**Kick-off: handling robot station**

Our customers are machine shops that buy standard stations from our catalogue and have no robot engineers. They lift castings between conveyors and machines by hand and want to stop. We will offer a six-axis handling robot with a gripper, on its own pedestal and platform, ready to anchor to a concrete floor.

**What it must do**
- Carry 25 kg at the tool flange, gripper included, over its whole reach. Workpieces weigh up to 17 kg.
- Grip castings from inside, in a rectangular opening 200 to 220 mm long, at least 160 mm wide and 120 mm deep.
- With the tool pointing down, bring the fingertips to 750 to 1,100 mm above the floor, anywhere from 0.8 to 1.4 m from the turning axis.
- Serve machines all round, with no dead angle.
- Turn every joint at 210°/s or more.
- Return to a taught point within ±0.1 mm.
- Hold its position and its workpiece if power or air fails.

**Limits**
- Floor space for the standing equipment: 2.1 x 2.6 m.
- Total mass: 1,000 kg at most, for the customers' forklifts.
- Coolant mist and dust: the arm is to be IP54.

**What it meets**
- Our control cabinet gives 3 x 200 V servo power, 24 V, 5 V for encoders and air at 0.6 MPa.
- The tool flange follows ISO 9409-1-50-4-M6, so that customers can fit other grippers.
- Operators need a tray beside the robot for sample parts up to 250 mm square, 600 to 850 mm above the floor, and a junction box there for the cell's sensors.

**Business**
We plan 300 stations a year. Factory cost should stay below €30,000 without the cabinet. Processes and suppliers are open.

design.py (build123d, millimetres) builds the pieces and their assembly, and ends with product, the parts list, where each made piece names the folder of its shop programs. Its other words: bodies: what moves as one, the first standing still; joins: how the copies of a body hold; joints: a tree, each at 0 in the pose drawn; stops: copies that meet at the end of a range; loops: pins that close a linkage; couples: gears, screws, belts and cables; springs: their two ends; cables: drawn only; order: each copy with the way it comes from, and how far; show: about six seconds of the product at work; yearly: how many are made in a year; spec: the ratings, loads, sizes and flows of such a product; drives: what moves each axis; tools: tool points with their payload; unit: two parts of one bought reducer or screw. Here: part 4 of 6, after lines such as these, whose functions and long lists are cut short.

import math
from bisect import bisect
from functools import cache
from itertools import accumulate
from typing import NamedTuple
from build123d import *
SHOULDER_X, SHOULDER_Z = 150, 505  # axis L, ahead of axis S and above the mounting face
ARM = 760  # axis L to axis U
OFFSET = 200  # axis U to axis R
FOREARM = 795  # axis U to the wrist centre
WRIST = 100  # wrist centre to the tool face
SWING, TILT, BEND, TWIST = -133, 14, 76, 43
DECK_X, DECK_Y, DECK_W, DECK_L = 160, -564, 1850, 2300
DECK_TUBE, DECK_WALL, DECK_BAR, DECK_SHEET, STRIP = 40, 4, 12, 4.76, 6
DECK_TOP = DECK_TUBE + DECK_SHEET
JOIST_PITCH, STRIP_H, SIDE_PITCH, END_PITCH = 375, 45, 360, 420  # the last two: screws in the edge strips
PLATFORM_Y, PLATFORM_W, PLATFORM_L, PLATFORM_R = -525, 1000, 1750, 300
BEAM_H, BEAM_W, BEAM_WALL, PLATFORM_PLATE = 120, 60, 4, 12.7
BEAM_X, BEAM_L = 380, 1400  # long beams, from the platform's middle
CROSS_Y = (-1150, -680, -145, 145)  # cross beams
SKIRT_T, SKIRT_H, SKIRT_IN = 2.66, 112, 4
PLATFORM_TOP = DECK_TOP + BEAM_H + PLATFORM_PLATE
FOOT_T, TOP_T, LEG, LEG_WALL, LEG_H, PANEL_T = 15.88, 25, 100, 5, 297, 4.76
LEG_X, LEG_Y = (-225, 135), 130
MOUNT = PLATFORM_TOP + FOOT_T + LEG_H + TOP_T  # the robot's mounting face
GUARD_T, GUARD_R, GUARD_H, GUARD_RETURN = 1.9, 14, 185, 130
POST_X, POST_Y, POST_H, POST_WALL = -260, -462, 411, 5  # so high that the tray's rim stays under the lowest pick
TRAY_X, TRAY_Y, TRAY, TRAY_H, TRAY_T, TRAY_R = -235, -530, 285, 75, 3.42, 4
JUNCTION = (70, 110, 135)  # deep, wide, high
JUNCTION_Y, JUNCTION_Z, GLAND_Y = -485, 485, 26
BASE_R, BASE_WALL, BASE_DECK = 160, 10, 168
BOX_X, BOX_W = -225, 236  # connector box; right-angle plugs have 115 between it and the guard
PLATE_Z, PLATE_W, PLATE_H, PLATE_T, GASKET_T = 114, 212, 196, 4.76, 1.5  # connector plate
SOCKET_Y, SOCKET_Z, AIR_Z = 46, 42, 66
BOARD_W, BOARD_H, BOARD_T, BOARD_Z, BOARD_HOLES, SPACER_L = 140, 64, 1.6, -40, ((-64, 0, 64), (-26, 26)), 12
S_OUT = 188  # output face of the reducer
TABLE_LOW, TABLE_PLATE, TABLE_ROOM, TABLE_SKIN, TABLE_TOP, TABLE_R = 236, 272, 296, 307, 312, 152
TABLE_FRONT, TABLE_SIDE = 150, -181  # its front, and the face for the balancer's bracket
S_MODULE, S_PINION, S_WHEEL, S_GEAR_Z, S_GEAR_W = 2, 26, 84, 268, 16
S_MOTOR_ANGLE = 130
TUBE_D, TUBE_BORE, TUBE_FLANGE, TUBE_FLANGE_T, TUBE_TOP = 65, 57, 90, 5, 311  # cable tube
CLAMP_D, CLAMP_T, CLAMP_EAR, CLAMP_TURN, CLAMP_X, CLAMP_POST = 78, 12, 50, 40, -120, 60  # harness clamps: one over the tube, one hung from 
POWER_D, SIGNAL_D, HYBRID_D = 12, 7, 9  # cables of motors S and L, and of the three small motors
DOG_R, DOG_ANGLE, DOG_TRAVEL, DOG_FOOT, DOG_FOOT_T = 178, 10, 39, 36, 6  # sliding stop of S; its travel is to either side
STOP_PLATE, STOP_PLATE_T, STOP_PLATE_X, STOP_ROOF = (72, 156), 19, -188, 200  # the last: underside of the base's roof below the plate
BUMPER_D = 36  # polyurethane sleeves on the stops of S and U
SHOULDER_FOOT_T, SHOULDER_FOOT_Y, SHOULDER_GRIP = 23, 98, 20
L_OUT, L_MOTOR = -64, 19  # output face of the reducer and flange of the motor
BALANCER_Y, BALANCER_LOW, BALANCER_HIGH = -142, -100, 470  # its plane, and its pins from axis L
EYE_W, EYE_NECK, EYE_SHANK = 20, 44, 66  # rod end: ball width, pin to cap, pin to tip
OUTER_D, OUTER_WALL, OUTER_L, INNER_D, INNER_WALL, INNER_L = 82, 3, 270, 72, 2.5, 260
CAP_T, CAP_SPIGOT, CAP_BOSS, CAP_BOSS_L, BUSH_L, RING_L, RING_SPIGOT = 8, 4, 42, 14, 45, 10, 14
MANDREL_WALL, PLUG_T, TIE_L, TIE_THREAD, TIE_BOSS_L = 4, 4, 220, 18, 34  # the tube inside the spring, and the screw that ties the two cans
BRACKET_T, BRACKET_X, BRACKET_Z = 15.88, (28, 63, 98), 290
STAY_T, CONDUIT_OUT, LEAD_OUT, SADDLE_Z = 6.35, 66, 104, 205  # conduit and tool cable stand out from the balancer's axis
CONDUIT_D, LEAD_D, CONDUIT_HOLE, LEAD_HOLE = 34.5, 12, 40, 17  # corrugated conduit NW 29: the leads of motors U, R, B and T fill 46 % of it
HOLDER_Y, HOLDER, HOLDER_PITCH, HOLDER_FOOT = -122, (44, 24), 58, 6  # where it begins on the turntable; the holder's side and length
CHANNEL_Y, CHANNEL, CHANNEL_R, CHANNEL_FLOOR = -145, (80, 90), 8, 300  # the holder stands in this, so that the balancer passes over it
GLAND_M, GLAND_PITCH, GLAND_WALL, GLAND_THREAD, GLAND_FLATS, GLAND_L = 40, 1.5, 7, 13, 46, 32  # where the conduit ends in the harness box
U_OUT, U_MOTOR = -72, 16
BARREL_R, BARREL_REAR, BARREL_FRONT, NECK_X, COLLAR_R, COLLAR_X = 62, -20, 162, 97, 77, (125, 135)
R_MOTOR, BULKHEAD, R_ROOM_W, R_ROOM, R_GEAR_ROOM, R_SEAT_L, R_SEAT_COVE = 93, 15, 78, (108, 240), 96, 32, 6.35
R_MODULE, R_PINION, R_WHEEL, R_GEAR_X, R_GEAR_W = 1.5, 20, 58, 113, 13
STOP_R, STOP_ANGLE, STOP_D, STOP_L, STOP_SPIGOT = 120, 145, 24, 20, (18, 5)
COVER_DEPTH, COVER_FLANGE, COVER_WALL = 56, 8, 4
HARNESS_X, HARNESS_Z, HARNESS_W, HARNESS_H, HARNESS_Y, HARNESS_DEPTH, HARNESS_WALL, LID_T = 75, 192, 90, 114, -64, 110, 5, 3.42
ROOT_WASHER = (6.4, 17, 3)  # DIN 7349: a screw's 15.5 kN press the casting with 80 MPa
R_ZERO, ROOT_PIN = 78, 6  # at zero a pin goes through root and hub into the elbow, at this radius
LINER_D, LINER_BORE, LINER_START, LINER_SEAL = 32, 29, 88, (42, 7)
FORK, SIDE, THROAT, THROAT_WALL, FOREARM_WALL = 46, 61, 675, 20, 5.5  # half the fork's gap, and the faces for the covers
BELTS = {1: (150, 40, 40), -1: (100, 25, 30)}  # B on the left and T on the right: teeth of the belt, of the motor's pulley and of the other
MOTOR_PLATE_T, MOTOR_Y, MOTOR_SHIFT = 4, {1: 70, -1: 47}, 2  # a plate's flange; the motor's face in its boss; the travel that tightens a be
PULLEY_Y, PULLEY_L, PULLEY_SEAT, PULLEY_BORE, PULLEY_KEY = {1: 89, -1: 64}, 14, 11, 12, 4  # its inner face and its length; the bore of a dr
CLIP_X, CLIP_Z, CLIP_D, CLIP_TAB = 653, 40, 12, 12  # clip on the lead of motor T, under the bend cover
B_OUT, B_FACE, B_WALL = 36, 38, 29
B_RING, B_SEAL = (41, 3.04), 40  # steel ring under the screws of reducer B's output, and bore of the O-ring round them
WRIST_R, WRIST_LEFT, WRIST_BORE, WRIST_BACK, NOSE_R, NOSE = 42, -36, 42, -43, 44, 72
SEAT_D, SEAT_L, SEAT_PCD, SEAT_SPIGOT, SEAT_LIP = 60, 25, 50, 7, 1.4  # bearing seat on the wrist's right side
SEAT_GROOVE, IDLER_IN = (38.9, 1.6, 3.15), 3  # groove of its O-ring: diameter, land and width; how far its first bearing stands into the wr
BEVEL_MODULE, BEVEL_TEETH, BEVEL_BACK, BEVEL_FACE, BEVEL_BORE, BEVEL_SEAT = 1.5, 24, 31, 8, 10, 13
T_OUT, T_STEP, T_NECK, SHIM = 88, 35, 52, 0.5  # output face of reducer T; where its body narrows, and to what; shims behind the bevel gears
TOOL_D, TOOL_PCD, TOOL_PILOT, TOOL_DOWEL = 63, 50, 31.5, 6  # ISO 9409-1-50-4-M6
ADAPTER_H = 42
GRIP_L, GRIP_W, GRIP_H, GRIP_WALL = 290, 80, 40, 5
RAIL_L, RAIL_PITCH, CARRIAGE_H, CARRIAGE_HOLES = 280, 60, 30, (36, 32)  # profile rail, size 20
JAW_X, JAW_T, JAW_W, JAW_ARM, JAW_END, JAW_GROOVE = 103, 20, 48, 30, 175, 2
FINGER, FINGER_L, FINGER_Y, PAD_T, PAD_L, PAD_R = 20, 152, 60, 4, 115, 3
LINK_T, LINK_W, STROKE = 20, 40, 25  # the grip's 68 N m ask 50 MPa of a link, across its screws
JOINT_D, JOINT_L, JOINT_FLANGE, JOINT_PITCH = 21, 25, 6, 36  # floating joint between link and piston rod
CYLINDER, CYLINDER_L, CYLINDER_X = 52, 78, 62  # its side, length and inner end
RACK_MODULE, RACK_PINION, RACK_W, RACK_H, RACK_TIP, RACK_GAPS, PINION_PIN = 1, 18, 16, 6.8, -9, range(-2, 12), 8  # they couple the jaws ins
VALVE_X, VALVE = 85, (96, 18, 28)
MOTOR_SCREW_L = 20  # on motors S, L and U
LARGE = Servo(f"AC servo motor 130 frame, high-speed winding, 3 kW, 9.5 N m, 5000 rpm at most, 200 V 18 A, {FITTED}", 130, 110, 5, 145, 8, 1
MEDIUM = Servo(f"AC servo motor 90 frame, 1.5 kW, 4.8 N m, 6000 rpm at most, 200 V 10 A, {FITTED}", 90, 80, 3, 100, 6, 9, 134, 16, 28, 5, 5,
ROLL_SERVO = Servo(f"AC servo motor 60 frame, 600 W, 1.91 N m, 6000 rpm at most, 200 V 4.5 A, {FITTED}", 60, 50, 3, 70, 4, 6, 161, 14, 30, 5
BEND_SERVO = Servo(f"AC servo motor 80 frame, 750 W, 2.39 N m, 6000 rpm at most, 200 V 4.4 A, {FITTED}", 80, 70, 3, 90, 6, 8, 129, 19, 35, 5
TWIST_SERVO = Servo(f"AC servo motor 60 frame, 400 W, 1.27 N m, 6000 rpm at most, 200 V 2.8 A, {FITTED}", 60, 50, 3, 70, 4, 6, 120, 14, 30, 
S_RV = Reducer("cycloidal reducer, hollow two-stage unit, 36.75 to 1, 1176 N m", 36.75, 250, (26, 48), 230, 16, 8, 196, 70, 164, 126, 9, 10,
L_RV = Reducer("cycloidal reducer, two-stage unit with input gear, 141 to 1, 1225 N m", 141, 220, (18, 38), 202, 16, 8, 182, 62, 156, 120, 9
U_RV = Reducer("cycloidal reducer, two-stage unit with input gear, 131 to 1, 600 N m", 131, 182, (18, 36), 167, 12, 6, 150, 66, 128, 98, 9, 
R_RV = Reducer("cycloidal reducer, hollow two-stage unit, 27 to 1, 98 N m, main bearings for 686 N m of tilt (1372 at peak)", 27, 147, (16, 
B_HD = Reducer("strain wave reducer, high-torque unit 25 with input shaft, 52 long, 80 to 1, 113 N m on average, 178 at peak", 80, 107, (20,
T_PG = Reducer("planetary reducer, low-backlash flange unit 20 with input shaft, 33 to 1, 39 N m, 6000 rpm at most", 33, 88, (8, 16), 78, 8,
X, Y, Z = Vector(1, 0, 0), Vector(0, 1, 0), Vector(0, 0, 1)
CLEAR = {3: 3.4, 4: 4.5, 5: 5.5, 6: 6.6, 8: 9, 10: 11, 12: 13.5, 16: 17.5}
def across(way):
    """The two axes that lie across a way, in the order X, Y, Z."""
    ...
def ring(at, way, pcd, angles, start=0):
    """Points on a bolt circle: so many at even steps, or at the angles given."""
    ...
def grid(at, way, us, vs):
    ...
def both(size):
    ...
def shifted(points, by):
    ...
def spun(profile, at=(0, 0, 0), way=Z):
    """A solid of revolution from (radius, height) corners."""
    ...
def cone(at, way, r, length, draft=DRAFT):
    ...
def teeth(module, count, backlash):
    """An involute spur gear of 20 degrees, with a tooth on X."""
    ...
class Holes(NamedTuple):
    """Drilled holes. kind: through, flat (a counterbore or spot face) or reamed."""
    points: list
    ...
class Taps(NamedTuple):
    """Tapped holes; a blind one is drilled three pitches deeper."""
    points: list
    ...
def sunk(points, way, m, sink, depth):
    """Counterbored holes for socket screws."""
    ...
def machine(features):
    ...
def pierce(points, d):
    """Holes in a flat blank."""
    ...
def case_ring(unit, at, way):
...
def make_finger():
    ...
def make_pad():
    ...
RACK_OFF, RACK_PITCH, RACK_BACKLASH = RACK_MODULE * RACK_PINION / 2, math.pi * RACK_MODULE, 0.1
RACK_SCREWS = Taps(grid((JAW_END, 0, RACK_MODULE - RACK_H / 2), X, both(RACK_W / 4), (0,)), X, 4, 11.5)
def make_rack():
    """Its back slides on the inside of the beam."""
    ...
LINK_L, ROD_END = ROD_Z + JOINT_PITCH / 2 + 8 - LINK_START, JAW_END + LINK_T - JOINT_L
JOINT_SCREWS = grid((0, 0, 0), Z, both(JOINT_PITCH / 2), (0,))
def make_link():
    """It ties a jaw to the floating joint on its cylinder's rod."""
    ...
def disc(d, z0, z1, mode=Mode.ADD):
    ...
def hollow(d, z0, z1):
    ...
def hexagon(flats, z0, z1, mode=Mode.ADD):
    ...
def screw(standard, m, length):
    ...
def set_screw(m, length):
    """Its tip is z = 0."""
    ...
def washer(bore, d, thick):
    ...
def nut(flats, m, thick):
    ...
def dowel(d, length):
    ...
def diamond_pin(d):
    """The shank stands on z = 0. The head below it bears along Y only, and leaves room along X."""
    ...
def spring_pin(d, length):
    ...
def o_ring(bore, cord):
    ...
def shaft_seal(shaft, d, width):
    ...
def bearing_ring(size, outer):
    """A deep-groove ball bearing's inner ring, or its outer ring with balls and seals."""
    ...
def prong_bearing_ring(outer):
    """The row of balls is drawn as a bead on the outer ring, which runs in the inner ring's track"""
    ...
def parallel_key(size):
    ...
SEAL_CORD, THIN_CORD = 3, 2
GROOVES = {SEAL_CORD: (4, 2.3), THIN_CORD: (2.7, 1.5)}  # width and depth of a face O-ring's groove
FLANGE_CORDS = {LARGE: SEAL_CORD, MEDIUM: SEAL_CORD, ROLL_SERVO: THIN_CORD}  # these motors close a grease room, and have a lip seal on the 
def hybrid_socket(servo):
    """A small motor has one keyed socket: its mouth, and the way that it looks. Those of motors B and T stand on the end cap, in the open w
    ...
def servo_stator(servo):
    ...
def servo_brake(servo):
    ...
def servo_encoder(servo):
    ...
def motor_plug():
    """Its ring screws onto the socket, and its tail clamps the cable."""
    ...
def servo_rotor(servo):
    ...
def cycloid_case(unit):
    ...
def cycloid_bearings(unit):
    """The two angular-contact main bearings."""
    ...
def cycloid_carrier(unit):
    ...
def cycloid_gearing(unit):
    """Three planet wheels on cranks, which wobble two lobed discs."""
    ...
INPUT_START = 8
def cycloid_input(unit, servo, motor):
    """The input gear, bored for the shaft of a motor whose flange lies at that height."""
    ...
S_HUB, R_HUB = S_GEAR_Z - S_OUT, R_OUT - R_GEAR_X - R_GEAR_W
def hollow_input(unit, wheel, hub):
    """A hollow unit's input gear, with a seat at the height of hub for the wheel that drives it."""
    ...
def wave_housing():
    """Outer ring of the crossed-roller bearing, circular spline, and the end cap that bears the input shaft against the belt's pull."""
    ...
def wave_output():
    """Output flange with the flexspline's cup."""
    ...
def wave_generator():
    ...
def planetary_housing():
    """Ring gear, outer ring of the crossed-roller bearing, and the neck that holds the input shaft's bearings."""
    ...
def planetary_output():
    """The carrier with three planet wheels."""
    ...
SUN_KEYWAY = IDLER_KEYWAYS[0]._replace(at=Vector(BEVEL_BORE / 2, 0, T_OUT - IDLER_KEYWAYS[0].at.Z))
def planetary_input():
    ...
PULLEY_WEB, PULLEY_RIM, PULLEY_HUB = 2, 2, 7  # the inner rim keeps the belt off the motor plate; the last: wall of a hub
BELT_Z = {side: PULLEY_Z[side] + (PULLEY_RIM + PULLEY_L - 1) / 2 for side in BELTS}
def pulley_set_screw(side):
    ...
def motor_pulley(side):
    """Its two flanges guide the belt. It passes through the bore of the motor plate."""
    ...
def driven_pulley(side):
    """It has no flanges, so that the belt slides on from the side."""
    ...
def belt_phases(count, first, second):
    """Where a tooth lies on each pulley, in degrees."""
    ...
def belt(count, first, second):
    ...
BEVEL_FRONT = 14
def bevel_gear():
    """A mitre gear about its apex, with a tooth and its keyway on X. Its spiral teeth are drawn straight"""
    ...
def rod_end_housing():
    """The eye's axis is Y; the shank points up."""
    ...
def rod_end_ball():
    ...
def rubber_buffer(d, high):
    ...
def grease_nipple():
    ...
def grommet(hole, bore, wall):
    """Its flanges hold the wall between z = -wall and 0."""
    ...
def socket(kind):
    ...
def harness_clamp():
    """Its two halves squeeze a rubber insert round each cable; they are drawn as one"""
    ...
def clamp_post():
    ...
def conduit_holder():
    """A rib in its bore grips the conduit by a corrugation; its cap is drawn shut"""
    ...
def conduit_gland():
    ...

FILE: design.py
def harness_connector():
    """The conduit's four leads plug in from the lid's side; from the backs of the sockets, leads go on through the port."""
    with BuildPart() as block:
        with BuildSketch():
            RectangleRounded(*CONNECTOR[:2], 8)
            pierce([(p.X - CONNECTOR_AT.X, p.Z - CONNECTOR_AT.Z) for p in CONNECTOR_SCREWS], CLEAR[4])
        extrude(amount=CONNECTOR[2])
        for x, y, d, length in CONNECTOR_PLUGS.values():
            add(spun([(0, 0), (d / 2, 0), (d / 2, length - 8), (d / 2 - 3, length), (0, length)], (x, y, CONNECTOR[2])))
    return block.part


CLIP_FOOT = 1.6


def lead_clip():
    """Its screw's hole is the origin, and the lead lies along X."""
    with BuildPart() as clip:
        with BuildSketch(Plane.YZ):
            with Locations((-CLIP_TAB, CLIP_D / 2)):
                Circle(CLIP_D / 2)
            with Locations((-CLIP_TAB, 0)):
                Rectangle(CLIP_TAB + 5, CLIP_FOOT, align=(Align.MIN, Align.MIN))
            pierce([(-CLIP_TAB, CLIP_D / 2)], HYBRID_D)
        extrude(amount=6, both=True)
        hollow(CLEAR[4], 0, CLIP_FOOT)
    return clip.part


def air_inlet():
    with BuildPart() as union:
        disc(16, -20, 14)
        hexagon(19, 0, 5)
        hollow(8, -20, 14)
    return union.part


def junction_box():
    """Its back is z = 0, its height lies along X; two glands point down."""
    deep, wide, high = JUNCTION
    with BuildPart() as box:
        with BuildSketch():
            RectangleRounded(high, wide, 7)
        extrude(amount=deep)
        fillet(box.faces().sort_by(Axis.Z)[-1].edges(), 3)
        with BuildSketch(Plane.XY.offset(3)):
            RectangleRounded(high - 6, wide - 6, 12)
        extrude(amount=deep - 6, mode=Mode.SUBTRACT)
        with BuildSketch(Plane.XY.offset(deep - 18)):  # seam of the lid
            RectangleRounded(high + 2, wide + 2, 8)
            RectangleRounded(high - 1.6, wide - 1.6, 6.2, mode=Mode.SUBTRACT)
        extrude(amount=1, mode=Mode.SUBTRACT)
        with BuildSketch():  # lugs
            SlotOverall(2 * JUNCTION_LUG + 16, 18)
            with GridLocations(2 * JUNCTION_LUG, 0, 2, 1):
                Circle(CLEAR[5] / 2, mode=Mode.SUBTRACT)
        extrude(amount=3)
        Holes(grid((0, 0, deep), Z, both(high / 2 - 8), both(wide / 2 - 8)), Z, 7, 2).cut()  # lid screws
        for y in both(GLAND_Y):
            add(spun([(5, -1), (12, -1), (12, 6), (10, 6), (10, 12), (12, 12), (12, 22), (8, 27), (5, 27)], (-high / 2, y, 30), -X))
            Holes([Vector(-high / 2 - 1, y, 30)], -X, 10, 5).cut()
    return box.part


def profile_rail():
    with BuildPart() as rail:
        with BuildSketch(Plane.YZ):
            Rectangle(20, 17.5, align=(Align.CENTER, Align.MAX))
            with Locations((-10, -10), (10, -10)):
                Rectangle(5, 5, 45, mode=Mode.SUBTRACT)
        extrude(amount=RAIL_L / 2, both=True)
        machine(sunk([Vector(p.X, 0, -17.5) for p in RAIL_SCREWS], -Z, 5, 8.5, 17.5))
    return rail.part


CARRIAGE_THREADS = Taps([Vector(p.X, p.Y, -CARRIAGE_H) for p in CARRIAGE_SCREWS], -Z, 5, 6, True)


@cache
def carriage():
    with BuildPart() as block:
        with BuildSketch(Plane.YZ):
            with Locations((0, -CARRIAGE_H)):
                Rectangle(44, CARRIAGE_H - 4.6, align=(Align.CENTER, Align.MIN))
            Rectangle(20.1, 17.55, align=(Align.CENTER, Align.MAX), mode=Mode.SUBTRACT)
            with Locations((-10.1, -10), (10.1, -10)):
                Rectangle(5, 5, 45)
        extrude(amount=37, both=True)
        CARRIAGE_THREADS.cut()
    return block.part


PISTON_T, CYLINDER_BORE, ROD_D = 14, 40, 16
PISTON_X = CYLINDER_X + CYLINDER_L - 24 - PISTON_T  # drawn at the end of its outward stroke
PORT_X = {way: PISTON_X + (PISTON_T - STROKE) / 2 - 16 * way for way in (1, -1)}  # the port that spreads a jaw, and the one that draws it in
PORTS = Taps([Vector(x, 0, CYLINDER / 2) for x in PORT_X.values()], Z, 5, 7, True)


@cache
def cylinder_body():
    """Its axis is X."""
    with BuildPart() as barrel:
        with BuildSketch(Plane.YZ.offset(CYLINDER_X)):
            RectangleRounded(CYLINDER, CYLINDER, 4)
        extrude(amount=CYLINDER_L)
        add(cone((PISTON_X - STROKE, 0, 0), X, CYLINDER_BORE / 2, STROKE + PISTON_T, 0), mode=Mode.SUBTRACT)
        add(cone((PISTON_X, 0, 0), X, ROD_D / 2 + 0.05, CYLINDER_L, 0), mode=Mode.SUBTRACT)
        machine(sunk([Vector(x, y, CYLINDER / 2) for x, y in CYLINDER_HOLES], Z, 5, CYLINDER_SINK, CYLINDER))
        PORTS.cut()
    return barrel.part


ROD_THREAD = Taps([Vector(ROD_END, 0, 0)], X, 8, 14, True)


@cache
def cylinder_rod():
    with BuildPart() as rod:
        add(cone((PISTON_X, 0, 0), X, CYLINDER_BORE / 2 - 0.05, PISTON_T, 0))
        add(cone((PISTON_X, 0, 0), X, ROD_D / 2, ROD_END - PISTON_X, 0))
        ROD_THREAD.cut()
    return rod.part


JOINT_STUD = 12


@cache
def floating_joint():
    """Its flange lies on z = 0. The stud's ball floats in the body, so that the rod takes no side load; the two are drawn as one"""
    with BuildPart() as joint:
        with BuildSketch():
            SlotOverall(JOINT_PITCH + 14, JOINT_D + 4)
            pierce(JOINT_SCREWS, CLEAR[6])
        extrude(amount=JOINT_FLANGE)
        disc(JOINT_D, 7 - JOINT_L, 0)
        hexagon(13, -JOINT_L, 4 - JOINT_L)
        disc(8, -JOINT_L - JOINT_STUD, 0)
    return joint.part


FITTING_H, SPIGOT_L, INLET_Z, PILOT_Z = 12, 14, 10, 17
OUTLETS = {(1, 1): 16, (1, -1): 4, (-1, 1): -12, (-1, -1): -24}  # the valve's twin outlets, by way and by side


@cache
def air_fitting(far_z):
    """It screws into a cylinder's port, and takes a 4 mm hose on either side: from the valve on the left, and the pilot line on the right."""
    with BuildPart() as fitting:
        disc(5, -4, 0)
        hexagon(10, 0, 4)
        disc(11, 4, far_z + 6)
        for way, z in ((Y, INLET_Z), (-Y, far_z)):
            add(cone((0, 0, z), way, 4.5, SPIGOT_L, 0))
            Holes([Z * z + way * SPIGOT_L], way, 4, SPIGOT_L).cut()
        hollow(2.5, -4, INLET_Z)
    return fitting.part


def jaw_pinion():
    with BuildPart() as wheel:
        extrude(teeth(RACK_MODULE, RACK_PINION, 0.05), RACK_W / 2, both=True)
        hollow(PINION_PIN + 0.04, -RACK_W, RACK_W)
    return wheel.part


def valve():
    long, thick, high = VALVE
    with BuildPart() as block:
        with BuildSketch(Plane.YZ):
            with Locations((thick / 2, 0)):
                RectangleRounded(thick, high, 2)
        extrude(amount=long / 2, both=True)
        Holes([Vector(p.X - VALVE_X, thick, 0) for p in VALVE_SCREWS], Y, CLEAR[3], thick).cut()
        for x in OUTLETS.values():  # push-in fittings
            add(spun([(2, 0), (5.5, 0), (5.5, FITTING_H), (2, FITTING_H)], (x, thick / 2, high / 2), Z))
        add(spun([(LEAD_D / 2, 0), (8, 0), (7.5, 14), (LEAD_D / 2, 14)], (long / 2, thick / 2, 0), X))  # plug and air inlet, drawn as one boot
    return block.part


# ================================================================ places
def mount(frame, at, way, turn=0, x=None):
    """A piece's origin at a point of a frame, with its Z along a way."""
    return frame * Plane(origin=at, x_dir=x or across(way)[0], z_dir=way).location * Rot(0, 0, turn)


def seats(frame, points, way, lift=0):
    return [mount(frame, p + way * lift, way) for p in points]


def spot(frame, *at):
    return [round(v, 3) for v in (frame * Pos(*at)).position]


def heading(frame, way):
    return [round(v, 6) for v in ((frame * Pos(way)).position - frame.position).normalized()]


FLOOR = Pos()
DECK = Pos(DECK_X, DECK_Y, 0)
PLATFORM = Pos(DECK_X, PLATFORM_Y, DECK_TOP)
PEDESTAL = Pos(0, 0, PLATFORM_TOP)
PEDESTAL_TOP = Pos(0, 0, MOUNT - TOP_T)
POST_FOOT = Pos(POST_X, POST_Y, PLATFORM_TOP)
POST = mount(FLOOR, (POST_X, POST_Y, POST_Z), -X, x=Z)
BASE = Pos(0, 0, MOUNT)
PLATE = mount(BASE, (BOX_X - GASKET_T, 0, PLATE_Z), -X, x=-Y)
HATCH_AT = PLATE * Pos(0, BOARD_Z, PLATE_T + GASKET_T)
BOARD_AT = mount(HATCH_AT, (0, 0, -SPACER_L), -Z, x=-X)
EARTHS = [mount(BASE, BASE_EARTH, -Z), mount(PLATE, PLATE_EARTH, -Z)]
TABLE = BASE * Rot(0, 0, SWING)
LOWER = TABLE * Pos(SHOULDER_X, 0, SHOULDER_Z)
ELBOW = LOWER * Pos(0, 0, ARM) * Rot(0, TILT, 0)
FORE = ELBOW * Pos(0, 0, OFFSET)
HAND = FORE * Pos(FOREARM, 0, 0) * Rot(0, BEND, 0)
GRIP = mount(HAND, (WRIST, 0, 0), -X, TWIST)
TOOL_AT = GRIP * Pos(0, 0, TOOL_T) * Rot(180, 0, 0)

SIDES = [DECK * Rot(0, 0, turn) for turn in (90, -90)]  # the deck's long edges, then its short ones
ENDS = [DECK * Rot(0, 0, turn) for turn in (0, 180)]
SKIRTS = [PLATFORM * Pos(0, 0, BEAM_H - SKIRT_H / 2) * Rot(*turn) * Pos(PLATFORM_W / 2 - PLATFORM_R, PLATFORM_L / 2 - PLATFORM_R, 0)
          for turn in ((0, 0, 0), (0, 180, 0), (0, 0, 180), (180, 0, 0))]
LOW_EYE = LOWER * Pos(0, BALANCER_Y, BALANCER_LOW)
HIGH_EYE = LOWER * Pos(0, BALANCER_Y, BALANCER_HIGH) * Rot(180, 0, 0)
STAY, SADDLE = [mount(LOWER, (0, BALANCER_Y, z), Z, -90) for z in (BALANCER_HIGH - EYE_NECK, SADDLE_Z)]
CONDUIT_EYES = [at * Pos(CONDUIT_OUT, 0, STAY_T) for at in (STAY, SADDLE)]
CLAMPS = [mount(BASE, (CLAMP_X, 0, BASE_DECK - CLAMP_POST), -Z, x=Y), mount(TABLE, (0, 0, TABLE_TOP), Z, CLAMP_TURN)]
DOG_AT = BASE * Pos(DOG + Y * DOG_TRAVEL)
CONNECTOR_FRAME = mount(ELBOW, CONNECTOR_AT, -Y)
LID = mount(ELBOW, HARNESS_END - Y * GASKET_T, -Y)
COVER_AT = ELBOW * Pos(-GASKET_T, 0, 0)
GUIDES = [mount(HAND, (WRIST_BACK, 0, 0), -X), LID * Pos(0, 0, LID_T)]
JAWS = [GRIP, GRIP * Rot(0, 0, 180)]
JAW_AT = [side * Pos(JAW_X, 0, JAW_TOP) for side in JAWS]
GRIP_BEAM = GRIP * Pos(0, 0, GRIP_TOP - GRIP_H / 2)
JOINTS = [mount(side, (JAW_END + LINK_T, 0, ROD_Z), X, x=Z) for side in JAWS]
PINION_AT = mount(GRIP_BEAM, (0, 0, 0), Y, x=Z)
RACKS = [GRIP_BEAM * Rot(0, turn, 0) * Pos(0, 0, -RACK_OFF) for turn in (0, 180)]
PORTS_AT = {way: [GRIP * Pos(side * x, 0, ROD_Z + CYLINDER / 2) for side in (1, -1)] for way, x in PORT_X.items()}

# reducers and motors; each rotor is turned so that its key lies in the keyway of the wheel that it drives
S_CASE, S_CARRIER = TABLE * Pos(0, 0, S_OUT), BASE * Pos(0, 0, S_OUT)
S_WHEEL_AT = mount(TABLE, (0, 0, S_GEAR_Z), Z, S_MOTOR_ANGLE)
S_PINION_AT = mount(TABLE, (S_MOTOR.X, S_MOTOR.Y, S_GEAR_Z - 1), Z, S_MOTOR_ANGLE + 180 / S_PINION)
S_SERVO, S_ROTOR = mount(TABLE, S_MOTOR, -Z, 90 - S_MOTOR_ANGLE), mount(TABLE, S_MOTOR, -Z, -S_MOTOR_ANGLE - 180 / S_PINION)
L_UNIT, L_SERVO = mount(LOWER, (0, L_OUT, 0), Y, x=-X), mount(LOWER, (0, L_MOTOR, 0), -Y, x=Z)
L_ROTOR = mount(LOWER, (0, L_MOTOR, 0), -Y, x=-X)
U_CASE, U_CARRIER = mount(ELBOW, (0, U_OUT, 0), Y, x=-X), mount(LOWER, (0, U_OUT, ARM), Y, x=-X)
U_SERVO, U_ROTOR = mount(ELBOW, (0, U_MOTOR, 0), -Y, x=Z), mount(ELBOW, (0, U_MOTOR, 0), -Y, x=-X)
R_UNIT, R_INPUT = mount(FORE, (R_OUT, 0, 0), -X, x=-Y), mount(FORE, (R_OUT, 0, 0), -X, x=-Z)
R_WHEEL_AT = mount(FORE, (R_GEAR_X + R_GEAR_W, 0, 0), -X, x=-Z)
R_PINION_AT = mount(FORE, (R_GEAR_X + R_GEAR_W, 0, -R_CENTRES), -X, 180 / R_PINION, Z)

R_SERVO, R_ROTOR = mount(FORE, (R_MOTOR, 0, -R_CENTRES), X), mount(FORE, (R_MOTOR, 0, -R_CENTRES), X, -180 / R_PINION, Z)
HUB_AT = mount(FORE, (R_OUT, 0, 0), X)
PHASE = {side: belt_phases(*BELTS[side]) for side in BELTS}
WRIST_SERVO = {side: mount(FORE, (MOTOR_X[side], side * MOTOR_Y[side], 0), Y * side) for side in BELTS}
PLUGS = {name: mount(at, *hybrid_socket(servo)) for name, at, servo in (("R", R_SERVO, ROLL_SERVO), ("B", WRIST_SERVO[1], BEND_SERVO), ("T", WRIST_SERVO[-1], TWIST_SERVO))}
WRIST_ROTOR = {side: WRIST_SERVO[side] * Rot(0, 0, PHASE[side][0]) for side in BELTS}
PIVOT = {side: mount(FORE, (FOREARM, 0, 0), Y * side, PHASE[side][1]) for side in BELTS}
B_CASE, B_OUTPUT = mount(FORE, (FOREARM, B_OUT, 0), Y), mount(HAND, (0, B_OUT, 0), Y)
SEAT_AT = mount(HAND, (0, WRIST_LEFT, 0), -Y)
MESH = 180 / BEVEL_TEETH - PHASE[-1][1] - BEND
T_CASE, T_INPUT, T_BEVEL = mount(HAND, (T_OUT, 0, 0), -X), mount(HAND, (T_OUT, 0, 0), -X, -MESH, -Y), mount(HAND, (0, 0, 0), X, MESH, -Y)
IDLER_BEARINGS = [SEAT_AT * Pos(0, 0, z) for z in (-IDLER_IN, SEAT_L - IDLER_BEARING[2])]
PRONG_BEARING_AT = mount(FORE, (FOREARM, -PRONG_SEAT, 0), -Y)


def case_seal(unit, at):
    return at * Pos(0, 0, unit.flange[1] + 5) * o_ring(unit.body - 4.6, SEAL_CORD)


def carrier_seal(unit, at):
    return at * Pos(0, 0, 1.15) * o_ring(unit.bore + 8, SEAL_CORD)


def carrier_pins(unit, at):
    d = CARRIER_PIN[unit]
    return [seat * dowel(d, 2 * d) for seat in seats(at, carrier_dowels(unit, (0, 0, 0), -Z).points, Z, 1 - d)]


def face_seal(bore, cord, at):
    return at * Pos(0, 0, -GROOVES[cord][1] / 2) * o_ring(bore, cord)


def motor_seal(servo, at):
    return face_seal(servo.pilot + 1, FLANGE_CORDS[servo], at)


def case_screws(unit, at, top=False):
    """Through a reducer's flange, from its output side or from the other."""
    return seats(at, case_ring(unit, (0, 0, unit.flange[top]), Z), Z if top else -Z)


def motor_screws(servo, at):
    return seats(at, ring((0, 0, -servo.flange), Z, servo.pcd, 4, 45), -Z)


CAP, BUTTON = "ISO4762", "ISO7380"
SCREWS = {  # standard, thread, length, the body that carries it, places
    "Strip screw": (BUTTON, 10, 16, "frame", [at for edges, places, out in ((SIDES, SIDE_SCREW_AT, DECK_W), (ENDS, END_SCREW_AT, DECK_L)) for edge in edges
                                              for at in seats(edge, grid((0, -out / 2, STRIP_SCREW_Z), -Y, places, (0,)), -Y)]),
    "Pedestal screw": (CAP, 12, 30, "frame", seats(PEDESTAL, FOOT_BOLTS, Z, FOOT_T)),
    "Post screw": (CAP, 8, 25, "frame", seats(POST_FOOT, POST_BOLTS, Z, FOOT_T)),
    "Junction screw": (BUTTON, 5, 8, "frame", seats(POST, POST_TAPS.points, Z, 3)),
    "Guard screw": (BUTTON, 6, 12, "frame", seats(PEDESTAL_TOP, GUARD_SCREWS, -X, GUARD_T)
                    + [at for side, points in GUARD_SIDE_SCREWS.items() for at in seats(PEDESTAL_TOP, points, Y * side, GUARD_T)]),
    "Base bolt": (CAP, 16, 50, "frame", seats(BASE, BASE_BOLTS, Z, 3)),
    "Connector plate screw": (BUTTON, 5, 12, "frame", seats(BASE, PLATE_SCREWS, -X, PLATE_T + GASKET_T)),
    "Socket screw": (CAP, 4, 8, "frame", seats(PLATE, SOCKET_SCREWS, Z, 3)),
    "Spacer screw": (BUTTON, 3, 10, "frame", seats(HATCH_AT, SPACERS, Z, PLATE_T)),
    "Board screw": (BUTTON, 3, 6, "frame", seats(HATCH_AT, SPACERS, -Z, SPACER_L + BOARD_T)),
    "Earth screw": (CAP, 4, 6, "frame", [at * Pos(0, 0, LUG_T) for at in EARTHS]),
    "Battery cover screw": (BUTTON, 4, 10, "frame", seats(HATCH_AT, HATCH_SCREWS, Z, PLATE_T)),
    "Base clamp screw": (CAP, 5, 20, "frame", seats(BASE, CLAMP_POSTS, -Z, CLAMP_POST + CLAMP_T)),
    "Stop plate screw": (CAP, 10, 20, "frame", seats(BASE, STOP_PLATE_SCREWS, Z, STOP_PLATE_T - STOP_PLATE_SINK)),
    "Table clamp screw": (CAP, 5, 20, "turntable", seats(TABLE, CLAMP_SCREWS, Z, CLAMP_T)),
    "Holder screw": (CAP, 5, 14, "turntable", seats(TABLE, HOLDER_SCREWS, Z, HOLDER_FOOT)),
    "Swing carrier screw": (CAP, 10, 35, "frame", seats(BASE, S_OUT_SCREWS, -Z)),
    "Swing case screw": (CAP, 8, 35, "turntable", case_screws(S_RV, S_CASE)),
    "Centre gear screw": (CAP, 5, 16, "swing wheel", seats(S_WHEEL_AT, CENTRE_GEAR.holes[1].points, Z, -CENTRE_GEAR.holes[1].depth)),
    "Swing pinion screw": (BUTTON, 6, 16, "swing rotor", seats(S_PINION_AT, [Vector()], -Z, 3)),
    "Swing motor screw": (CAP, 8, MOTOR_SCREW_L, "turntable", motor_screws(LARGE, S_SERVO)),
    "Shoulder screw": (CAP, 12, 40, "turntable", seats(TABLE, SHOULDER_SCREWS, Z, SHOULDER_GRIP)),
    "Shoulder case screw": (CAP, 8, 35, "turntable", case_screws(L_RV, L_UNIT)),
    "Shoulder carrier screw": (CAP, 10, 35, "lower arm", seats(LOWER, L_OUT_SCREWS, -Y)),
    "Shoulder input screw": (CAP, 6, 40, "shoulder rotor", seats(L_UNIT, [Z * INPUT_START], -Z)),
    "Shoulder motor screw": (CAP, 8, MOTOR_SCREW_L, "turntable", motor_screws(LARGE, L_SERVO)),
    "Bracket screw": (CAP, 10, 30, "turntable", seats(TABLE, BRACKET_SCREWS, -Y, BRACKET_T)),
    "Lower pin": (CAP, 16, 90, "turntable", seats(LOW_EYE, [Y * (TABLE_SIDE - BALANCER_Y)], -Y, BRACKET_T)),
    "Upper pin": (CAP, 16, 45, "lower arm", seats(LOWER, [ARM_BOSS], -Y, EYE_W)),
    "Tie screw": (CAP, 12, TIE_L, "balancer foot", [LOW_EYE * Pos(0, 0, TIE_HEAD)]),
    "Stop screw": (CAP, 10, 30, "lower arm", seats(LOWER, [ARM_STOP], Y, STOP_L - STOP_SINK)),
    "Elbow case screw": (CAP, 6, 30, "elbow", case_screws(U_RV, U_CASE)),
    "Elbow carrier screw": (CAP, 8, 35, "lower arm", seats(LOWER, U_OUT_SCREWS, -Y)),
    "Elbow input screw": (CAP, 5, 60, "elbow rotor", seats(U_CASE, [Z * INPUT_START], -Z)),
    "Elbow motor screw": (CAP, 6, MOTOR_SCREW_L, "elbow", motor_screws(MEDIUM, U_SERVO)),
    "Roll case screw": (CAP, 6, 25, "elbow", case_screws(R_RV, R_UNIT)),
    "Roll wheel screw": (CAP, 4, 14, "roll wheel", seats(R_WHEEL_AT, ROLL_WHEEL.holes[1].points, Z, -ROLL_WHEEL.holes[1].depth)),
    "Roll pinion screw": (BUTTON, 5, 12, "roll rotor", seats(R_PINION_AT, [Vector()], -Z, 2)),
    "Roll motor screw": (CAP, 4, 12, "elbow", motor_screws(ROLL_SERVO, R_SERVO)),
    "Elbow cover screw": (CAP, 4, 16, "elbow", seats(COVER_AT, COVER_SCREWS, -X, COVER_FLANGE)),
    "Harness box screw": (CAP, 5, 16, "elbow", seats(ELBOW, HARNESS_SCREWS, -Y, HARNESS_FLOOR)),
    "Connector screw": (CAP, 4, 14, "elbow", seats(ELBOW, CONNECTOR_SCREWS, -Y, CONNECTOR[2])),
    "Lid screw": (BUTTON, 4, 12, "elbow", seats(ELBOW, LID_SCREWS, -Y, GASKET_T + LID_T)),
    "Lid guide screw": (CAP, 4, 25, "elbow", seats(GUIDES[1], CABLE_GUIDE_HOLES[1].points, Z, -GUIDE_SINK)),
    "Hub screw": (CAP, 8, 25, "forearm", seats(HUB_AT, FOREARM_HUB_HOLES[1].points, Z, -HUB_SINK)),
    "Root screw": (CAP, 6, 30, "forearm", seats(FORE, ROOT_SCREWS, X, ROOT_WASHER[2])),
    "Bend motor screw": (CAP, 6, 16, "forearm", motor_screws(BEND_SERVO, WRIST_SERVO[1])),
    "Twist motor screw": (CAP, 4, 16, "forearm", motor_screws(TWIST_SERVO, WRIST_SERVO[-1])),
    "Bend plate screw": (CAP, 4, 10, "forearm", seats(FORE, plate_screws(1, SIDE), Y, MOTOR_PLATE_T)),
    "Twist plate screw": (CAP, 4, 10, "forearm", seats(FORE, plate_screws(-1, SIDE), -Y, MOTOR_PLATE_T)),
    "Bend cover screw": (CAP, 4, 20, "forearm", seats(FORE, side_screws(1, COVER_Y), Y, SIDE_GRIP)),
    "Twist cover screw": (CAP, 4, 20, "forearm", seats(FORE, side_screws(-1, COVER_Y), -Y, SIDE_GRIP)),
    "Clip screw": (BUTTON, 4, 8, "forearm", seats(FORE, [CLIP_SCREW], Y, CLIP_FOOT)),
    "Bend pulley screw": (BUTTON, 4, 10, "bend input", seats(PIVOT[1], [Z * PULLEY_FLOOR[1]], Z, PULLEY_WEB)),
    "Idler pulley screw": (BUTTON, 4, 8, "idler", seats(PIVOT[-1], [Z * PULLEY_FLOOR[-1]], Z, PULLEY_WEB)),
    "Idler bevel screw": (BUTTON, 3, 10, "idler", seats(PIVOT[-1], [Z * BEVEL_FRONT], -Z)),
    "Twist bevel screw": (BUTTON, 3, 10, "twist input", seats(T_BEVEL, [Z * BEVEL_FRONT], -Z)),
    "Bend case screw": (CAP, 4, 20, "forearm", case_screws(B_HD, B_CASE, True)),
    "Bend output screw": (CAP, 6, 20, "wrist", seats(HAND, B_OUT_SCREWS, -Y, B_RING[1])),
    "Seat screw": (CAP, 4, 20, "wrist", seats(HAND, SEAT_SCREWS, -Y, SEAT_L - SEAT_SINK)),
    "Twist case screw": (CAP, 4, 16, "wrist", case_screws(T_PG, T_CASE)),
    "Wrist guide screw": (CAP, 4, 20, "wrist", seats(GUIDES[0], CABLE_GUIDE_HOLES[1].points, Z, -GUIDE_SINK)),
    "Flange screw": (CAP, 4, 14, "tool", seats(TOOL_AT, TOOL_FLANGE_HOLES[1].points, Z, -TOOL_SINK)),
    "Tool screw": (CAP, 6, 55, "tool", seats(GRIP, TOOL_BOLTS, -Z, ADAPTER_H + GRIP_WALL)),
    "Rail screw": (CAP, 5, 14, "tool", seats(GRIP_BEAM, RAIL_SCREWS, -Z, 9)),
    "Cylinder screw": (CAP, 5, 50, "tool", seats(GRIP_BEAM, CYLINDER_SCREWS, Z, CYLINDER - CYLINDER_SINK)),
    "Valve screw": (CAP, 3, 25, "tool", seats(GRIP_BEAM, VALVE_SCREWS, Y, VALVE[1])),
    "Carriage screw": (CAP, 5, 25, "jaws", [at for jaw in JAW_AT for at in seats(jaw, CARRIAGE_SCREWS, -Z)]),
    "Finger screw": (CAP, 8, 30, "jaws", [at for jaw in JAW_AT for at in seats(jaw, FINGER_SCREWS, Z)]),
    "Link screw": (CAP, 6, 35, "jaws", [at for jaw in JAW_AT for at in seats(jaw, LINK_SCREWS, X, LINK_T)]),
    "Joint screw": (CAP, 6, 20, "jaws", [at for joint in JOINTS for at in seats(joint, JOINT_SCREWS, Z, JOINT_FLANGE)]),
    "Rack screw": (CAP, 4, 30, "jaws", [at for rack in RACKS for at in seats(rack, RACK_SCREWS.points, X, LINK_T)]),
}
NIPPLES = [*seats(TABLE, S_GREASE, Z), *seats(TABLE, grease_ports(LARGE, on_l(L_MOTOR)), Y), *seats(ELBOW, grease_ports(MEDIUM, Y * U_MOTOR), Y),
           *seats(ELBOW, R_GREASE, Y), *seats(HAND, WRIST_GREASE, Z)]
HIGH_TENSILE = [f"{axis} {kind} screw" for axis in ("Swing", "Shoulder", "Elbow") for kind in ("carrier", "case")] + [
    "Base bolt", "Stop plate screw", "Shoulder screw", "Stop screw", "Tie screw", "Roll case screw", "Hub screw", "Root screw", "Bend output screw", "Flange screw"]  # class 12.9, tightened to 70 % of yield
FINGERS = [jaw * Pos(p - Z * (JAW_T - JAW_GROOVE)) for jaw in JAW_AT for p in FINGER_SCREWS]


def screws(name):
    standard, m, length, _, places = SCREWS[name]
    return [at * screw(standard, m, length) for at in places]


if __name__ == "__main__":
    assembly = Compound(children=[
        *[side * Pos(0, (DECK_BAR - FRAME_W) / 2, DECK_TUBE / 2) * make_deck_rail() for side in SIDES],  # Deck rail
        *[end * Pos(0, (DECK_BAR - FRAME_L) / 2, DECK_TUBE / 2) * make_deck_end() for end in ENDS],  # Deck end
        *[DECK * Pos(0, k * JOIST_PITCH, DECK_TUBE / 2) * make_deck_joist() for k in range(-2, 3)],  # Deck joist
        *[end * Pos(FRAME_W / 4, 0, DECK_TUBE) * make_deck_sheet() for end in ENDS[::-1]],  # Deck sheet
        *[side * Pos(0, (STRIP - DECK_W) / 2, STRIP_H / 2) * make_side_strip() for side in SIDES],  # Side strip
        *[end * Pos(0, (STRIP - DECK_L) / 2, STRIP_H / 2) * make_end_strip() for end in ENDS],  # End strip
        *[PLATFORM * Pos(x, 0, BEAM_H / 2) * Rot(0, 0, 90) * make_platform_beam() for x in both(BEAM_X)],  # Platform beam
        *[Pos(DECK_X, y, DECK_TOP + BEAM_H / 2) * make_cross_beam() for y in CROSS_Y],  # Cross beam
        PLATFORM * Pos(0, 0, BEAM_H) * make_platform_top(),  # Platform top-1
        *[at * make_skirt() for at in SKIRTS],  # Skirt
        Pos(CABLE_HOLE + Z * PLATFORM_TOP) * grommet(CABLE_HOLE_D, 40, PLATFORM_PLATE),  # Platform grommet-1
        PEDESTAL * make_pedestal_foot(),  # Pedestal foot-1
        *[mount(PEDESTAL, p, X, x=Z) * make_pedestal_leg() for p in grid((0, 0, FOOT_T + LEG_H / 2), Z, LEG_X, both(LEG_Y))],  # Pedestal leg
        *[mount(PEDESTAL, (x + out * (LEG / 2 - 16), 0, FOOT_T + LEG_H / 2), X * out, x=Z) * make_pedestal_panel() for x, out in zip(LEG_X, (-1, 1))],  # Pedestal panel
        PEDESTAL_TOP * make_pedestal_top(),  # Pedestal top-1
        PEDESTAL_TOP * Pos(GUARD_X, 0, 0) * make_guard(),  # Guard-1
        POST_FOOT * make_post_foot(),  # Post foot-1
        POST * make_post(),  # Post-1
        Pos(TRAY_X, TRAY_Y, POST_Z + POST_H / 2) * make_tray(),  # Tray-1
        POST * Pos((POST_TAPS.points[0] + POST_TAPS.points[1]) / 2) * junction_box(),  # Junction box-1
        BASE * make_base(),  # Base-1
        *[BASE * Pos(p - Z * 20) * dowel(12, 30) for p in BASE_DOWELS],  # Base dowel
        *[at * washer(4.3, 8, LUG_T) for at in EARTHS],  # Earth lug
        *[at * washer(17, 30, 3) for at in seats(BASE, BASE_BOLTS, Z)],  # Base washer
        *[at * set_screw(10, 12) for at in seats(BASE, shifted(BASE_PLUGS.points, Z * 13), -Z)],  # Base plug
        BASE * make_stop_plate(),  # Stop plate-1
        DOG_AT * make_stop_dog(),  # Stop dog-1
        *[at * washer(STOP_D - 0.2, BUMPER_D, STOP_L) for at in (DOG_AT * Pos(0, 0, BUMPER_Z), mount(LOWER, ARM_STOP, Y))],  # Bumper
        PLATE * Pos(0, 0, -GASKET_T) * make_plate_gasket(),  # Plate gasket-1
        PLATE * make_connector_plate(),  # Connector plate-1
        PLATE * Pos(SOCKETS["Power"]) * socket("Power"),  # Power socket-1
        PLATE * Pos(SOCKETS["Signal"]) * socket("Signal"),  # Signal socket-1
        *[at * clamp_post() for at in seats(BASE, CLAMP_POSTS, -Z)],  # Clamp post
        *[at * harness_clamp() for at in CLAMPS],  # Harness clamp
        PLATE * Pos(0, AIR_Z, PLATE_T) * air_inlet(),  # Air inlet-1
        PLATE * Pos(0, AIR_Z, -5) * nut(19, 16, 5),  # Air inlet nut-1
        HATCH_AT * Pos(0, 0, -GASKET_T) * make_battery_gasket(),  # Battery gasket-1
        HATCH_AT * make_battery_cover(),  # Battery cover-1
        *[at * nut(5.5, 3, SPACER_L) for at in seats(HATCH_AT, SPACERS, -Z)],  # Board spacer
        BOARD_AT * make_battery_board(),  # Battery board-1
        BASE * Pos(0, 0, S_OUT - TUBE_FLANGE_T) * make_cable_tube(),  # Cable tube-1
        carrier_seal(S_RV, S_CARRIER),  # Swing carrier seal-1
        *carrier_pins(S_RV, S_CARRIER),  # Swing carrier pin
        S_CASE * cycloid_case(S_RV),  # Swing reducer case-1
        S_CASE * cycloid_bearings(S_RV),  # Swing reducer bearings-1
        S_CARRIER * cycloid_carrier(S_RV),  # Swing reducer carrier-1
        S_CARRIER * cycloid_gearing(S_RV),  # Swing reducer discs-1
        S_WHEEL_AT * Pos(0, 0, -S_HUB) * hollow_input(S_RV, CENTRE_GEAR, S_HUB),  # Swing reducer input-1
        case_seal(S_RV, S_CASE),  # Swing case seal-1
        S_WHEEL_AT * make_centre_gear(),  # Centre gear-1

        TABLE * make_turntable(),  # Turntable-1
        TABLE * Pos(0, HOLDER_Y, CHANNEL_FLOOR) * conduit_holder(),  # Conduit holder-1
        mount(TABLE, (0, 0, TABLE_TOP), -Z) * shaft_seal(TUBE_D, 85, 10),  # Tube seal-1
        S_SERVO * servo_stator(LARGE),  # Swing motor stator-1
        S_SERVO * servo_brake(LARGE),  # Swing motor brake-1
        S_SERVO * servo_encoder(LARGE),  # Swing motor encoder-1
        S_ROTOR * servo_rotor(LARGE),  # Swing motor rotor-1
        motor_seal(LARGE, S_SERVO),  # Swing motor seal-1
        S_PINION_AT * make_swing_pinion(),  # Swing pinion-1
        S_PINION_AT * Pos(0, 0, -3) * washer(6.6, 28, 3),  # Swing pinion washer-1
        TABLE * Pos(REAR_BUFFER) * rubber_buffer(BUFFER_D, REAR_BUFFER_H),  # Rear buffer-1
        mount(TABLE, FRONT_BUFFER, X) * rubber_buffer(BUFFER_D, FRONT_BUFFER_H),  # Front buffer-1
        *[at * grease_nipple() for at in NIPPLES],  # Grease nipple
        TABLE * make_shoulder(),  # Shoulder-1
        *[TABLE * Pos(p - Z * 12) * dowel(10, 24) for p in SHOULDER_DOWELS],  # Shoulder dowel
        L_UNIT * cycloid_case(L_RV),  # Shoulder reducer case-1
        L_UNIT * cycloid_bearings(L_RV),  # Shoulder reducer bearings-1
        L_UNIT * cycloid_carrier(L_RV),  # Shoulder reducer carrier-1
        L_UNIT * cycloid_gearing(L_RV),  # Shoulder reducer discs-1
        L_UNIT * cycloid_input(L_RV, LARGE, L_MOTOR - L_OUT),  # Shoulder reducer input-1
        case_seal(L_RV, L_UNIT),  # Shoulder case seal-1
        carrier_seal(L_RV, L_UNIT),  # Shoulder carrier seal-1
        *carrier_pins(L_RV, L_UNIT),  # Shoulder carrier pin
        L_SERVO * servo_stator(LARGE),  # Shoulder motor stator-1
        L_SERVO * servo_brake(LARGE),  # Shoulder motor brake-1
        L_SERVO * Rot(0, 0, 180) * servo_encoder(LARGE),  # Shoulder motor encoder-1
        L_ROTOR * servo_rotor(LARGE),  # Shoulder motor rotor-1
        motor_seal(LARGE, L_SERVO),  # Shoulder motor seal-1
        LOWER * make_lower_arm(),  # Lower arm-1
        mount(TABLE, (0, TABLE_SIDE, 0), -Y) * make_balancer_bracket(),  # Balancer bracket-1
        mount(LOW_EYE, (0, -EYE_W / 2, 0), -Y) * make_pin_spacer(),  # Pin spacer-1
        mount(LOW_EYE, (0, EYE_W / 2, 0), Y) * nut(24, 16, 14.8),  # Pin nut-1
        *[at * spring_pin(10, 28) for at in seats(TABLE, BRACKET_DOWELS, -Y, -14)],  # Bracket pin
        *[at * rod_end_housing() for at in (LOW_EYE, HIGH_EYE)],  # Rod end
        *[at * rod_end_ball() for at in (LOW_EYE, HIGH_EYE)],  # Rod end ball
        *[at * Pos(0, 0, EYE_NECK - 8 - under) * nut(24, 16, 8) for at, under in ((LOW_EYE, 0), (HIGH_EYE, STAY_T))],  # Lock nut
        LOW_EYE * Pos(0, 0, EYE_NECK) * make_lower_cap(),  # Lower cap-1
        LOW_EYE * Pos(0, 0, EYE_NECK + CAP_T) * make_inner_tube(),  # Inner tube-1
        LOW_EYE * Pos(0, 0, EYE_NECK + CAP_T + INNER_L) * make_guide_ring(),  # Guide ring-1
        LOW_EYE * Pos(0, 0, EYE_NECK + CAP_T + CAP_SPIGOT) * make_balancer_spring(),  # Balancer spring-1
        HIGH_EYE * Pos(0, 0, EYE_NECK) * make_upper_cap(),  # Upper cap-1
        HIGH_EYE * Pos(0, 0, EYE_NECK + CAP_STEP) * make_spring_mandrel(),  # Spring mandrel-1
        LOW_EYE * Pos(0, 0, TIE_HEAD - 2 * PLUG_T) * make_mandrel_plug(),  # Mandrel plug-1
        HIGH_EYE * Pos(0, 0, EYE_NECK + CAP_T) * make_outer_tube(),  # Outer tube-1
        HIGH_EYE * Pos(0, 0, EYE_NECK + CAP_T + OUTER_L - BUSH_L) * make_guide_bush(),  # Guide bush-1
        STAY * make_conduit_stay(),  # Conduit stay-1
        SADDLE * make_conduit_saddle(),  # Conduit saddle-1
        *[at * grommet(CONDUIT_HOLE, CONDUIT_D, STAY_T) for at in CONDUIT_EYES],  # Conduit grommet
        SADDLE * Pos(LEAD_OUT, 0, STAY_T) * grommet(LEAD_HOLE, LEAD_D, STAY_T),  # Lead grommet-1
        mount(LOWER, ARM_STOP, Y) * make_stop_sleeve(),  # Stop sleeve-1
        U_CASE * cycloid_case(U_RV),  # Elbow reducer case-1
        U_CASE * cycloid_bearings(U_RV),  # Elbow reducer bearings-1
        U_CARRIER * cycloid_carrier(U_RV),  # Elbow reducer carrier-1
        U_CARRIER * cycloid_gearing(U_RV),  # Elbow reducer discs-1
        U_CASE * cycloid_input(U_RV, MEDIUM, U_MOTOR - U_OUT),  # Elbow reducer input-1
        case_seal(U_RV, U_CASE),  # Elbow case seal-1
        carrier_seal(U_RV, U_CARRIER),  # Elbow carrier seal-1
        *carrier_pins(U_RV, U_CARRIER),  # Elbow carrier pin
        U_SERVO * servo_stator(MEDIUM),  # Elbow motor stator-1
        U_SERVO * servo_brake(MEDIUM),  # Elbow motor brake-1
        U_SERVO * Rot(0, 0, -90) * servo_encoder(MEDIUM),  # Elbow motor encoder-1
        U_ROTOR * servo_rotor(MEDIUM),  # Elbow motor rotor-1
        motor_seal(MEDIUM, U_SERVO),  # Elbow motor seal-1
        ELBOW * make_elbow_housing(),  # Elbow housing-1
        mount(COVER_AT, (BARREL_REAR, 0, 0), X) * make_elbow_gasket(),  # Elbow gasket-1
        COVER_AT * make_elbow_cover(),  # Elbow cover-1
        mount(COVER_AT, COVER_GROMMETS[0], -X) * grommet(COVER_HOLES[0], LEAD_D, COVER_WALL),  # Motor grommet-1
        mount(COVER_AT, COVER_GROMMETS[1], -X) * grommet(COVER_HOLES[1], LEAD_D, COVER_WALL),  # Cover grommet-1
        mount(ELBOW, HARNESS_PAD, -Y) * make_box_gasket(),  # Box gasket-1
        ELBOW * make_harness_box(),  # Harness box-1
        mount(ELBOW, HARNESS_END, -Y) * make_lid_gasket(),  # Lid gasket-1
        LID * make_harness_lid(),  # Harness lid-1
        CONNECTOR_FRAME * harness_connector(),  # Harness connector-1
        mount(ELBOW, CONDUIT_PORT, -Z) * conduit_gland(),  # Conduit gland-1
        ELBOW * Pos(CONDUIT_PORT + Z * GLAND_WALL) * nut(GLAND_FLATS, GLAND_M, 5),  # Gland nut-1
        *[at * nut(7, 4, 3.2) for at in seats(LID, LID_GUIDE, -Z)],  # Lid guide nut
        *[at * make_cable_guide() for at in GUIDES],  # Cable guide
        R_UNIT * cycloid_case(R_RV),  # Roll reducer case-1
        R_UNIT * cycloid_bearings(R_RV),  # Roll reducer bearings-1
        R_UNIT * cycloid_carrier(R_RV),  # Roll reducer carrier-1
        R_UNIT * cycloid_gearing(R_RV),  # Roll reducer discs-1
        R_INPUT * hollow_input(R_RV, ROLL_WHEEL, R_HUB),  # Roll reducer input-1
        case_seal(R_RV, R_UNIT),  # Roll case seal-1
        carrier_seal(R_RV, R_UNIT),  # Roll carrier seal-1
        mount(HUB_AT, HUB_PIN.points[0], Z, PIN_ANGLES[0]) * diamond_pin(HUB_PIN.d),  # Roll carrier pin-1
        R_WHEEL_AT * make_roll_wheel(),  # Roll wheel-1
        R_SERVO * servo_stator(ROLL_SERVO),  # Roll motor stator-1
        R_SERVO * servo_brake(ROLL_SERVO),  # Roll motor brake-1
        R_SERVO * servo_encoder(ROLL_SERVO),  # Roll motor encoder-1
        R_ROTOR * servo_rotor(ROLL_SERVO),  # Roll motor rotor-1
        motor_seal(ROLL_SERVO, R_SERVO),  # Roll motor seal-1
        *[at * motor_plug() for at in PLUGS.values()],  # Motor plug
        R_PINION_AT * make_roll_pinion(),  # Roll pinion-1
        R_PINION_AT * Pos(0, 0, -2) * washer(5.5, 20, 2),  # Roll pinion washer-1
        mount(FORE, (R_MOTOR, 0, 0), X) * shaft_seal(LINER_D, *LINER_SEAL),  # Liner seal-1
        HUB_AT * make_forearm_hub(),  # Forearm hub-1
        mount(FORE, ROOT_DOWEL[0] - X * 8, X) * dowel(ROOT_PIN, 16),  # Root dowel-1
        mount(FORE, (LINER_START, 0, 0), X) * make_roll_liner(),  # Roll liner-1
        FORE * make_forearm(),  # Forearm-1
        *[at * washer(*ROOT_WASHER) for at in seats(FORE, ROOT_SCREWS, X)],  # Root washer
        mount(FORE, CLIP_SCREW, Y) * lead_clip(),  # Lead clip-1
        mount(FORE, THROAT_HOLE.points[0], X) * grommet(THROAT_HOLE.d, LEAD_D, THROAT_WALL),  # Throat grommet-1
        mount(FORE, Y * SIDE, Y) * make_bend_gasket(),  # Bend gasket-1
        mount(FORE, -Y * SIDE, -Y) * make_twist_gasket(),  # Twist gasket-1
        FORE * make_bend_cover(),  # Bend cover-1
        FORE * make_twist_cover(),  # Twist cover-1
        WRIST_SERVO[1] * Pos(0, 0, -MOTOR_FACE[1]) * make_bend_motor_plate(),  # Bend motor plate-1
        WRIST_SERVO[-1] * Pos(0, 0, -MOTOR_FACE[-1]) * make_motor_plate(),  # Motor plate-1
        WRIST_SERVO[1] * servo_stator(BEND_SERVO),  # Bend motor stator-1
        WRIST_SERVO[1] * servo_brake(BEND_SERVO),  # Bend motor brake-1
        WRIST_SERVO[1] * servo_encoder(BEND_SERVO),  # Bend motor encoder-1
        WRIST_ROTOR[1] * servo_rotor(BEND_SERVO),  # Bend motor rotor-1
        WRIST_SERVO[-1] * servo_stator(TWIST_SERVO),  # Twist motor stator-1
        WRIST_SERVO[-1] * servo_brake(TWIST_SERVO),  # Twist motor brake-1
        WRIST_SERVO[-1] * servo_encoder(TWIST_SERVO),  # Twist motor encoder-1
        WRIST_ROTOR[-1] * servo_rotor(TWIST_SERVO),  # Twist motor rotor-1
        WRIST_ROTOR[1] * motor_pulley(1),  # Bend motor pulley-1
        WRIST_ROTOR[-1] * motor_pulley(-1),  # Twist motor pulley-1
        *[mount(WRIST_ROTOR[side], pulley_set_screw(side).points[0] - Y * PULLEY_HUB, Y) * set_screw(4, 6) for side in BELTS],  # Pulley set screw
        PIVOT[1] * Pos(0, 0, PULLEY_Y[1]) * driven_pulley(1),  # Pulley-1
        PIVOT[-1] * Pos(0, 0, PULLEY_Y[-1]) * driven_pulley(-1),  # Idler pulley-1
        WRIST_SERVO[1] * Pos(0, 0, BELT_Z[1]) * belt(*BELTS[1]),  # Bend belt-1
        WRIST_SERVO[-1] * Pos(0, 0, BELT_Z[-1]) * belt(*BELTS[-1]),  # Twist belt-1
        B_CASE * wave_housing(),  # Bend reducer housing-1
        B_OUTPUT * wave_output(),  # Bend reducer output-1
        PIVOT[1] * Pos(0, 0, B_OUT) * wave_generator(),  # Bend reducer input-1
        HAND * make_wrist_housing(),  # Wrist housing-1
        face_seal(B_SEAL, THIN_CORD, mount(HAND, Y * B_OUT, -Y)),  # Bend output seal-1
        mount(HAND, Y * B_WALL, -Y) * make_clamp_ring(),  # Clamp ring-1
        mount(HAND, B_DOWEL[0], -Y, x=Z) * diamond_pin(B_DOWEL_D),  # Bend dowel-1
        PRONG_BEARING_AT * prong_bearing_ring(True),  # Prong bearing outer-1
        PRONG_BEARING_AT * prong_bearing_ring(False),  # Prong bearing inner-1
        SEAT_AT * make_bearing_seat(),  # Bearing seat-1
        SEAT_AT * Pos(0, 0, SEAT_GROOVE[1] + SEAT_GROOVE[2] / 2 - SEAT_SPIGOT) * o_ring(SEAT_GROOVE[0] - 0.4, THIN_CORD),  # Seat seal-1
        *[at * bearing_ring(IDLER_BEARING, True) for at in IDLER_BEARINGS],  # Idler bearing outer
        *[at * bearing_ring(IDLER_BEARING, False) for at in IDLER_BEARINGS],  # Idler bearing inner
        PIVOT[-1] * make_idler_shaft(),  # Idler shaft-1
        PIVOT[-1] * Pos(0, 0, IDLER_COLLAR + IDLER_BEARING[2]) * washer(12.1, 16, SIDE - IDLER_COLLAR - 2 * IDLER_BEARING[2]),  # Idler spacer-1
        PIVOT[-1] * Pos(0, 0, SIDE) * washer(12.1, 16, PULLEY_Y[-1] - SIDE),  # Idler ring-1
        *[mount(at, seat.at - X * KEY_SHAFT[3], X, x=Z) * parallel_key(3) for at, seat in ((PIVOT[-1], IDLER_KEYWAYS[0]), (T_INPUT, SUN_KEYWAY))],  # Bevel key
        mount(PIVOT[-1], IDLER_KEYWAYS[1].at - X * KEY_SHAFT[4], X, x=Z) * parallel_key(4),  # Pulley key-1
        *[at * bevel_gear() for at in (PIVOT[-1], T_BEVEL)],  # Bevel gear
        *[at * Pos(0, 0, BEVEL_BACK) * washer(BEVEL_BORE, 16, SHIM) for at in (PIVOT[-1], T_BEVEL)],  # Bevel shim
        T_CASE * planetary_housing(),  # Twist reducer housing-1
        case_seal(T_PG, T_CASE),  # Twist case seal-1
        GRIP * Pos(0, 0, TOOL_T) * planetary_output(),  # Twist reducer output-1
        T_INPUT * planetary_input(),  # Twist reducer input-1
        TOOL_AT * make_tool_flange(),  # Tool flange-1
        GRIP * Pos(TOOL_PCD / 2, 0, -7) * dowel(TOOL_DOWEL, 14),  # Tool dowel-1
        GRIP * make_adapter(),  # Adapter-1
        GRIP * Pos(BEAM_DOWEL - Z * 4) * dowel(TOOL_DOWEL, 12),  # Beam dowel-1
        GRIP_BEAM * make_gripper_beam(),  # Gripper beam-1
        GRIP * Pos(0, 0, GRIP_LOW) * profile_rail(),  # Rail-1
        GRIP_BEAM * Pos(VALVE_X, GRIP_W / 2, 0) * valve(),  # Valve-1
        *[at * air_fitting(PILOT_Z) for at in PORTS_AT[1]],  # Check valve
        *[at * air_fitting(INLET_Z) for at in PORTS_AT[-1]],  # Tee fitting
        PINION_AT * jaw_pinion(),  # Jaw pinion-1
        PINION_AT * Pos(0, 0, -GRIP_W / 2) * dowel(PINION_PIN, GRIP_W),  # Pinion pin-1
        *[mount(GRIP_BEAM, Y * (side * (RACK_W / 2 + 0.5)), Y * side) * washer(PINION_PIN + 0.2, 12, 26.5) for side in (1, -1)],  # Pinion spacer
        *[at * make_rack() for at in RACKS],  # Rack
        *[side * Pos(JAW_X, 0, GRIP_LOW) * carriage() for side in JAWS],  # Carriage
        *[side * Pos(0, 0, ROD_Z) * cylinder_body() for side in JAWS],  # Cylinder
        *[side * Pos(0, 0, ROD_Z) * cylinder_rod() for side in JAWS],  # Cylinder rod
        *[at * make_jaw() for at in JAW_AT],  # Jaw
        *[mount(side, (JAW_END, 0, 0), X, x=Z) * make_link() for side in JAWS],  # Link
        *[at * floating_joint() for at in JOINTS],  # Floating joint
        *[at * make_finger() for at in FINGERS],  # Finger
        *[mount(at, (FINGER / 2, 0, PAD_L / 2 - FINGER_L), X, x=Z) * make_pad() for at in FINGERS],  # Pad
        *screws("Strip screw"),  # Strip screw
        *screws("Pedestal screw"),  # Pedestal screw
        *screws("Post screw"),  # Post screw
        *screws("Junction screw"),  # Junction screw
        *screws("Guard screw"),  # Guard screw
        *screws("Base bolt"),  # Base bolt
        *screws("Connector plate screw"),  # Connector plate screw
        *screws("Socket screw"),  # Socket screw
        *screws("Spacer screw"),  # Spacer screw
        *screws("Board screw"),  # Board screw
        *screws("Earth screw"),  # Earth screw
        *screws("Battery cover screw"),  # Battery cover screw
        *screws("Base clamp screw"),  # Base clamp screw
        *screws("Stop plate screw"),  # Stop plate screw
        *screws("Table clamp screw"),  # Table clamp screw
        *screws("Holder screw"),  # Holder screw
        *screws("Swing carrier screw"),  # Swing carrier screw
        *screws("Swing case screw"),  # Swing case screw
        *screws("Centre gear screw"),  # Centre gear screw
        *screws("Swing pinion screw"),  # Swing pinion screw
        *screws("Swing motor screw"),  # Swing motor screw
        *screws("Shoulder screw"),  # Shoulder screw
        *screws("Shoulder case screw"),  # Shoulder case screw
        *screws("Shoulder carrier screw"),  # Shoulder carrier screw
        *screws("Shoulder input screw"),  # Shoulder input screw
        *screws("Shoulder motor screw"),  # Shoulder motor screw
        *screws("Bracket screw"),  # Bracket screw
        *screws("Lower pin"),  # Lower pin
        *screws("Upper pin"),  # Upper pin
        *screws("Tie screw"),  # Tie screw
        *screws("Stop screw"),  # Stop screw
        *screws("Elbow case screw"),  # Elbow case screw
        *screws("Elbow carrier screw"),  # Elbow carrier screw
        *screws("Elbow input screw"),  # Elbow input screw
        *screws("Elbow motor screw"),  # Elbow motor screw
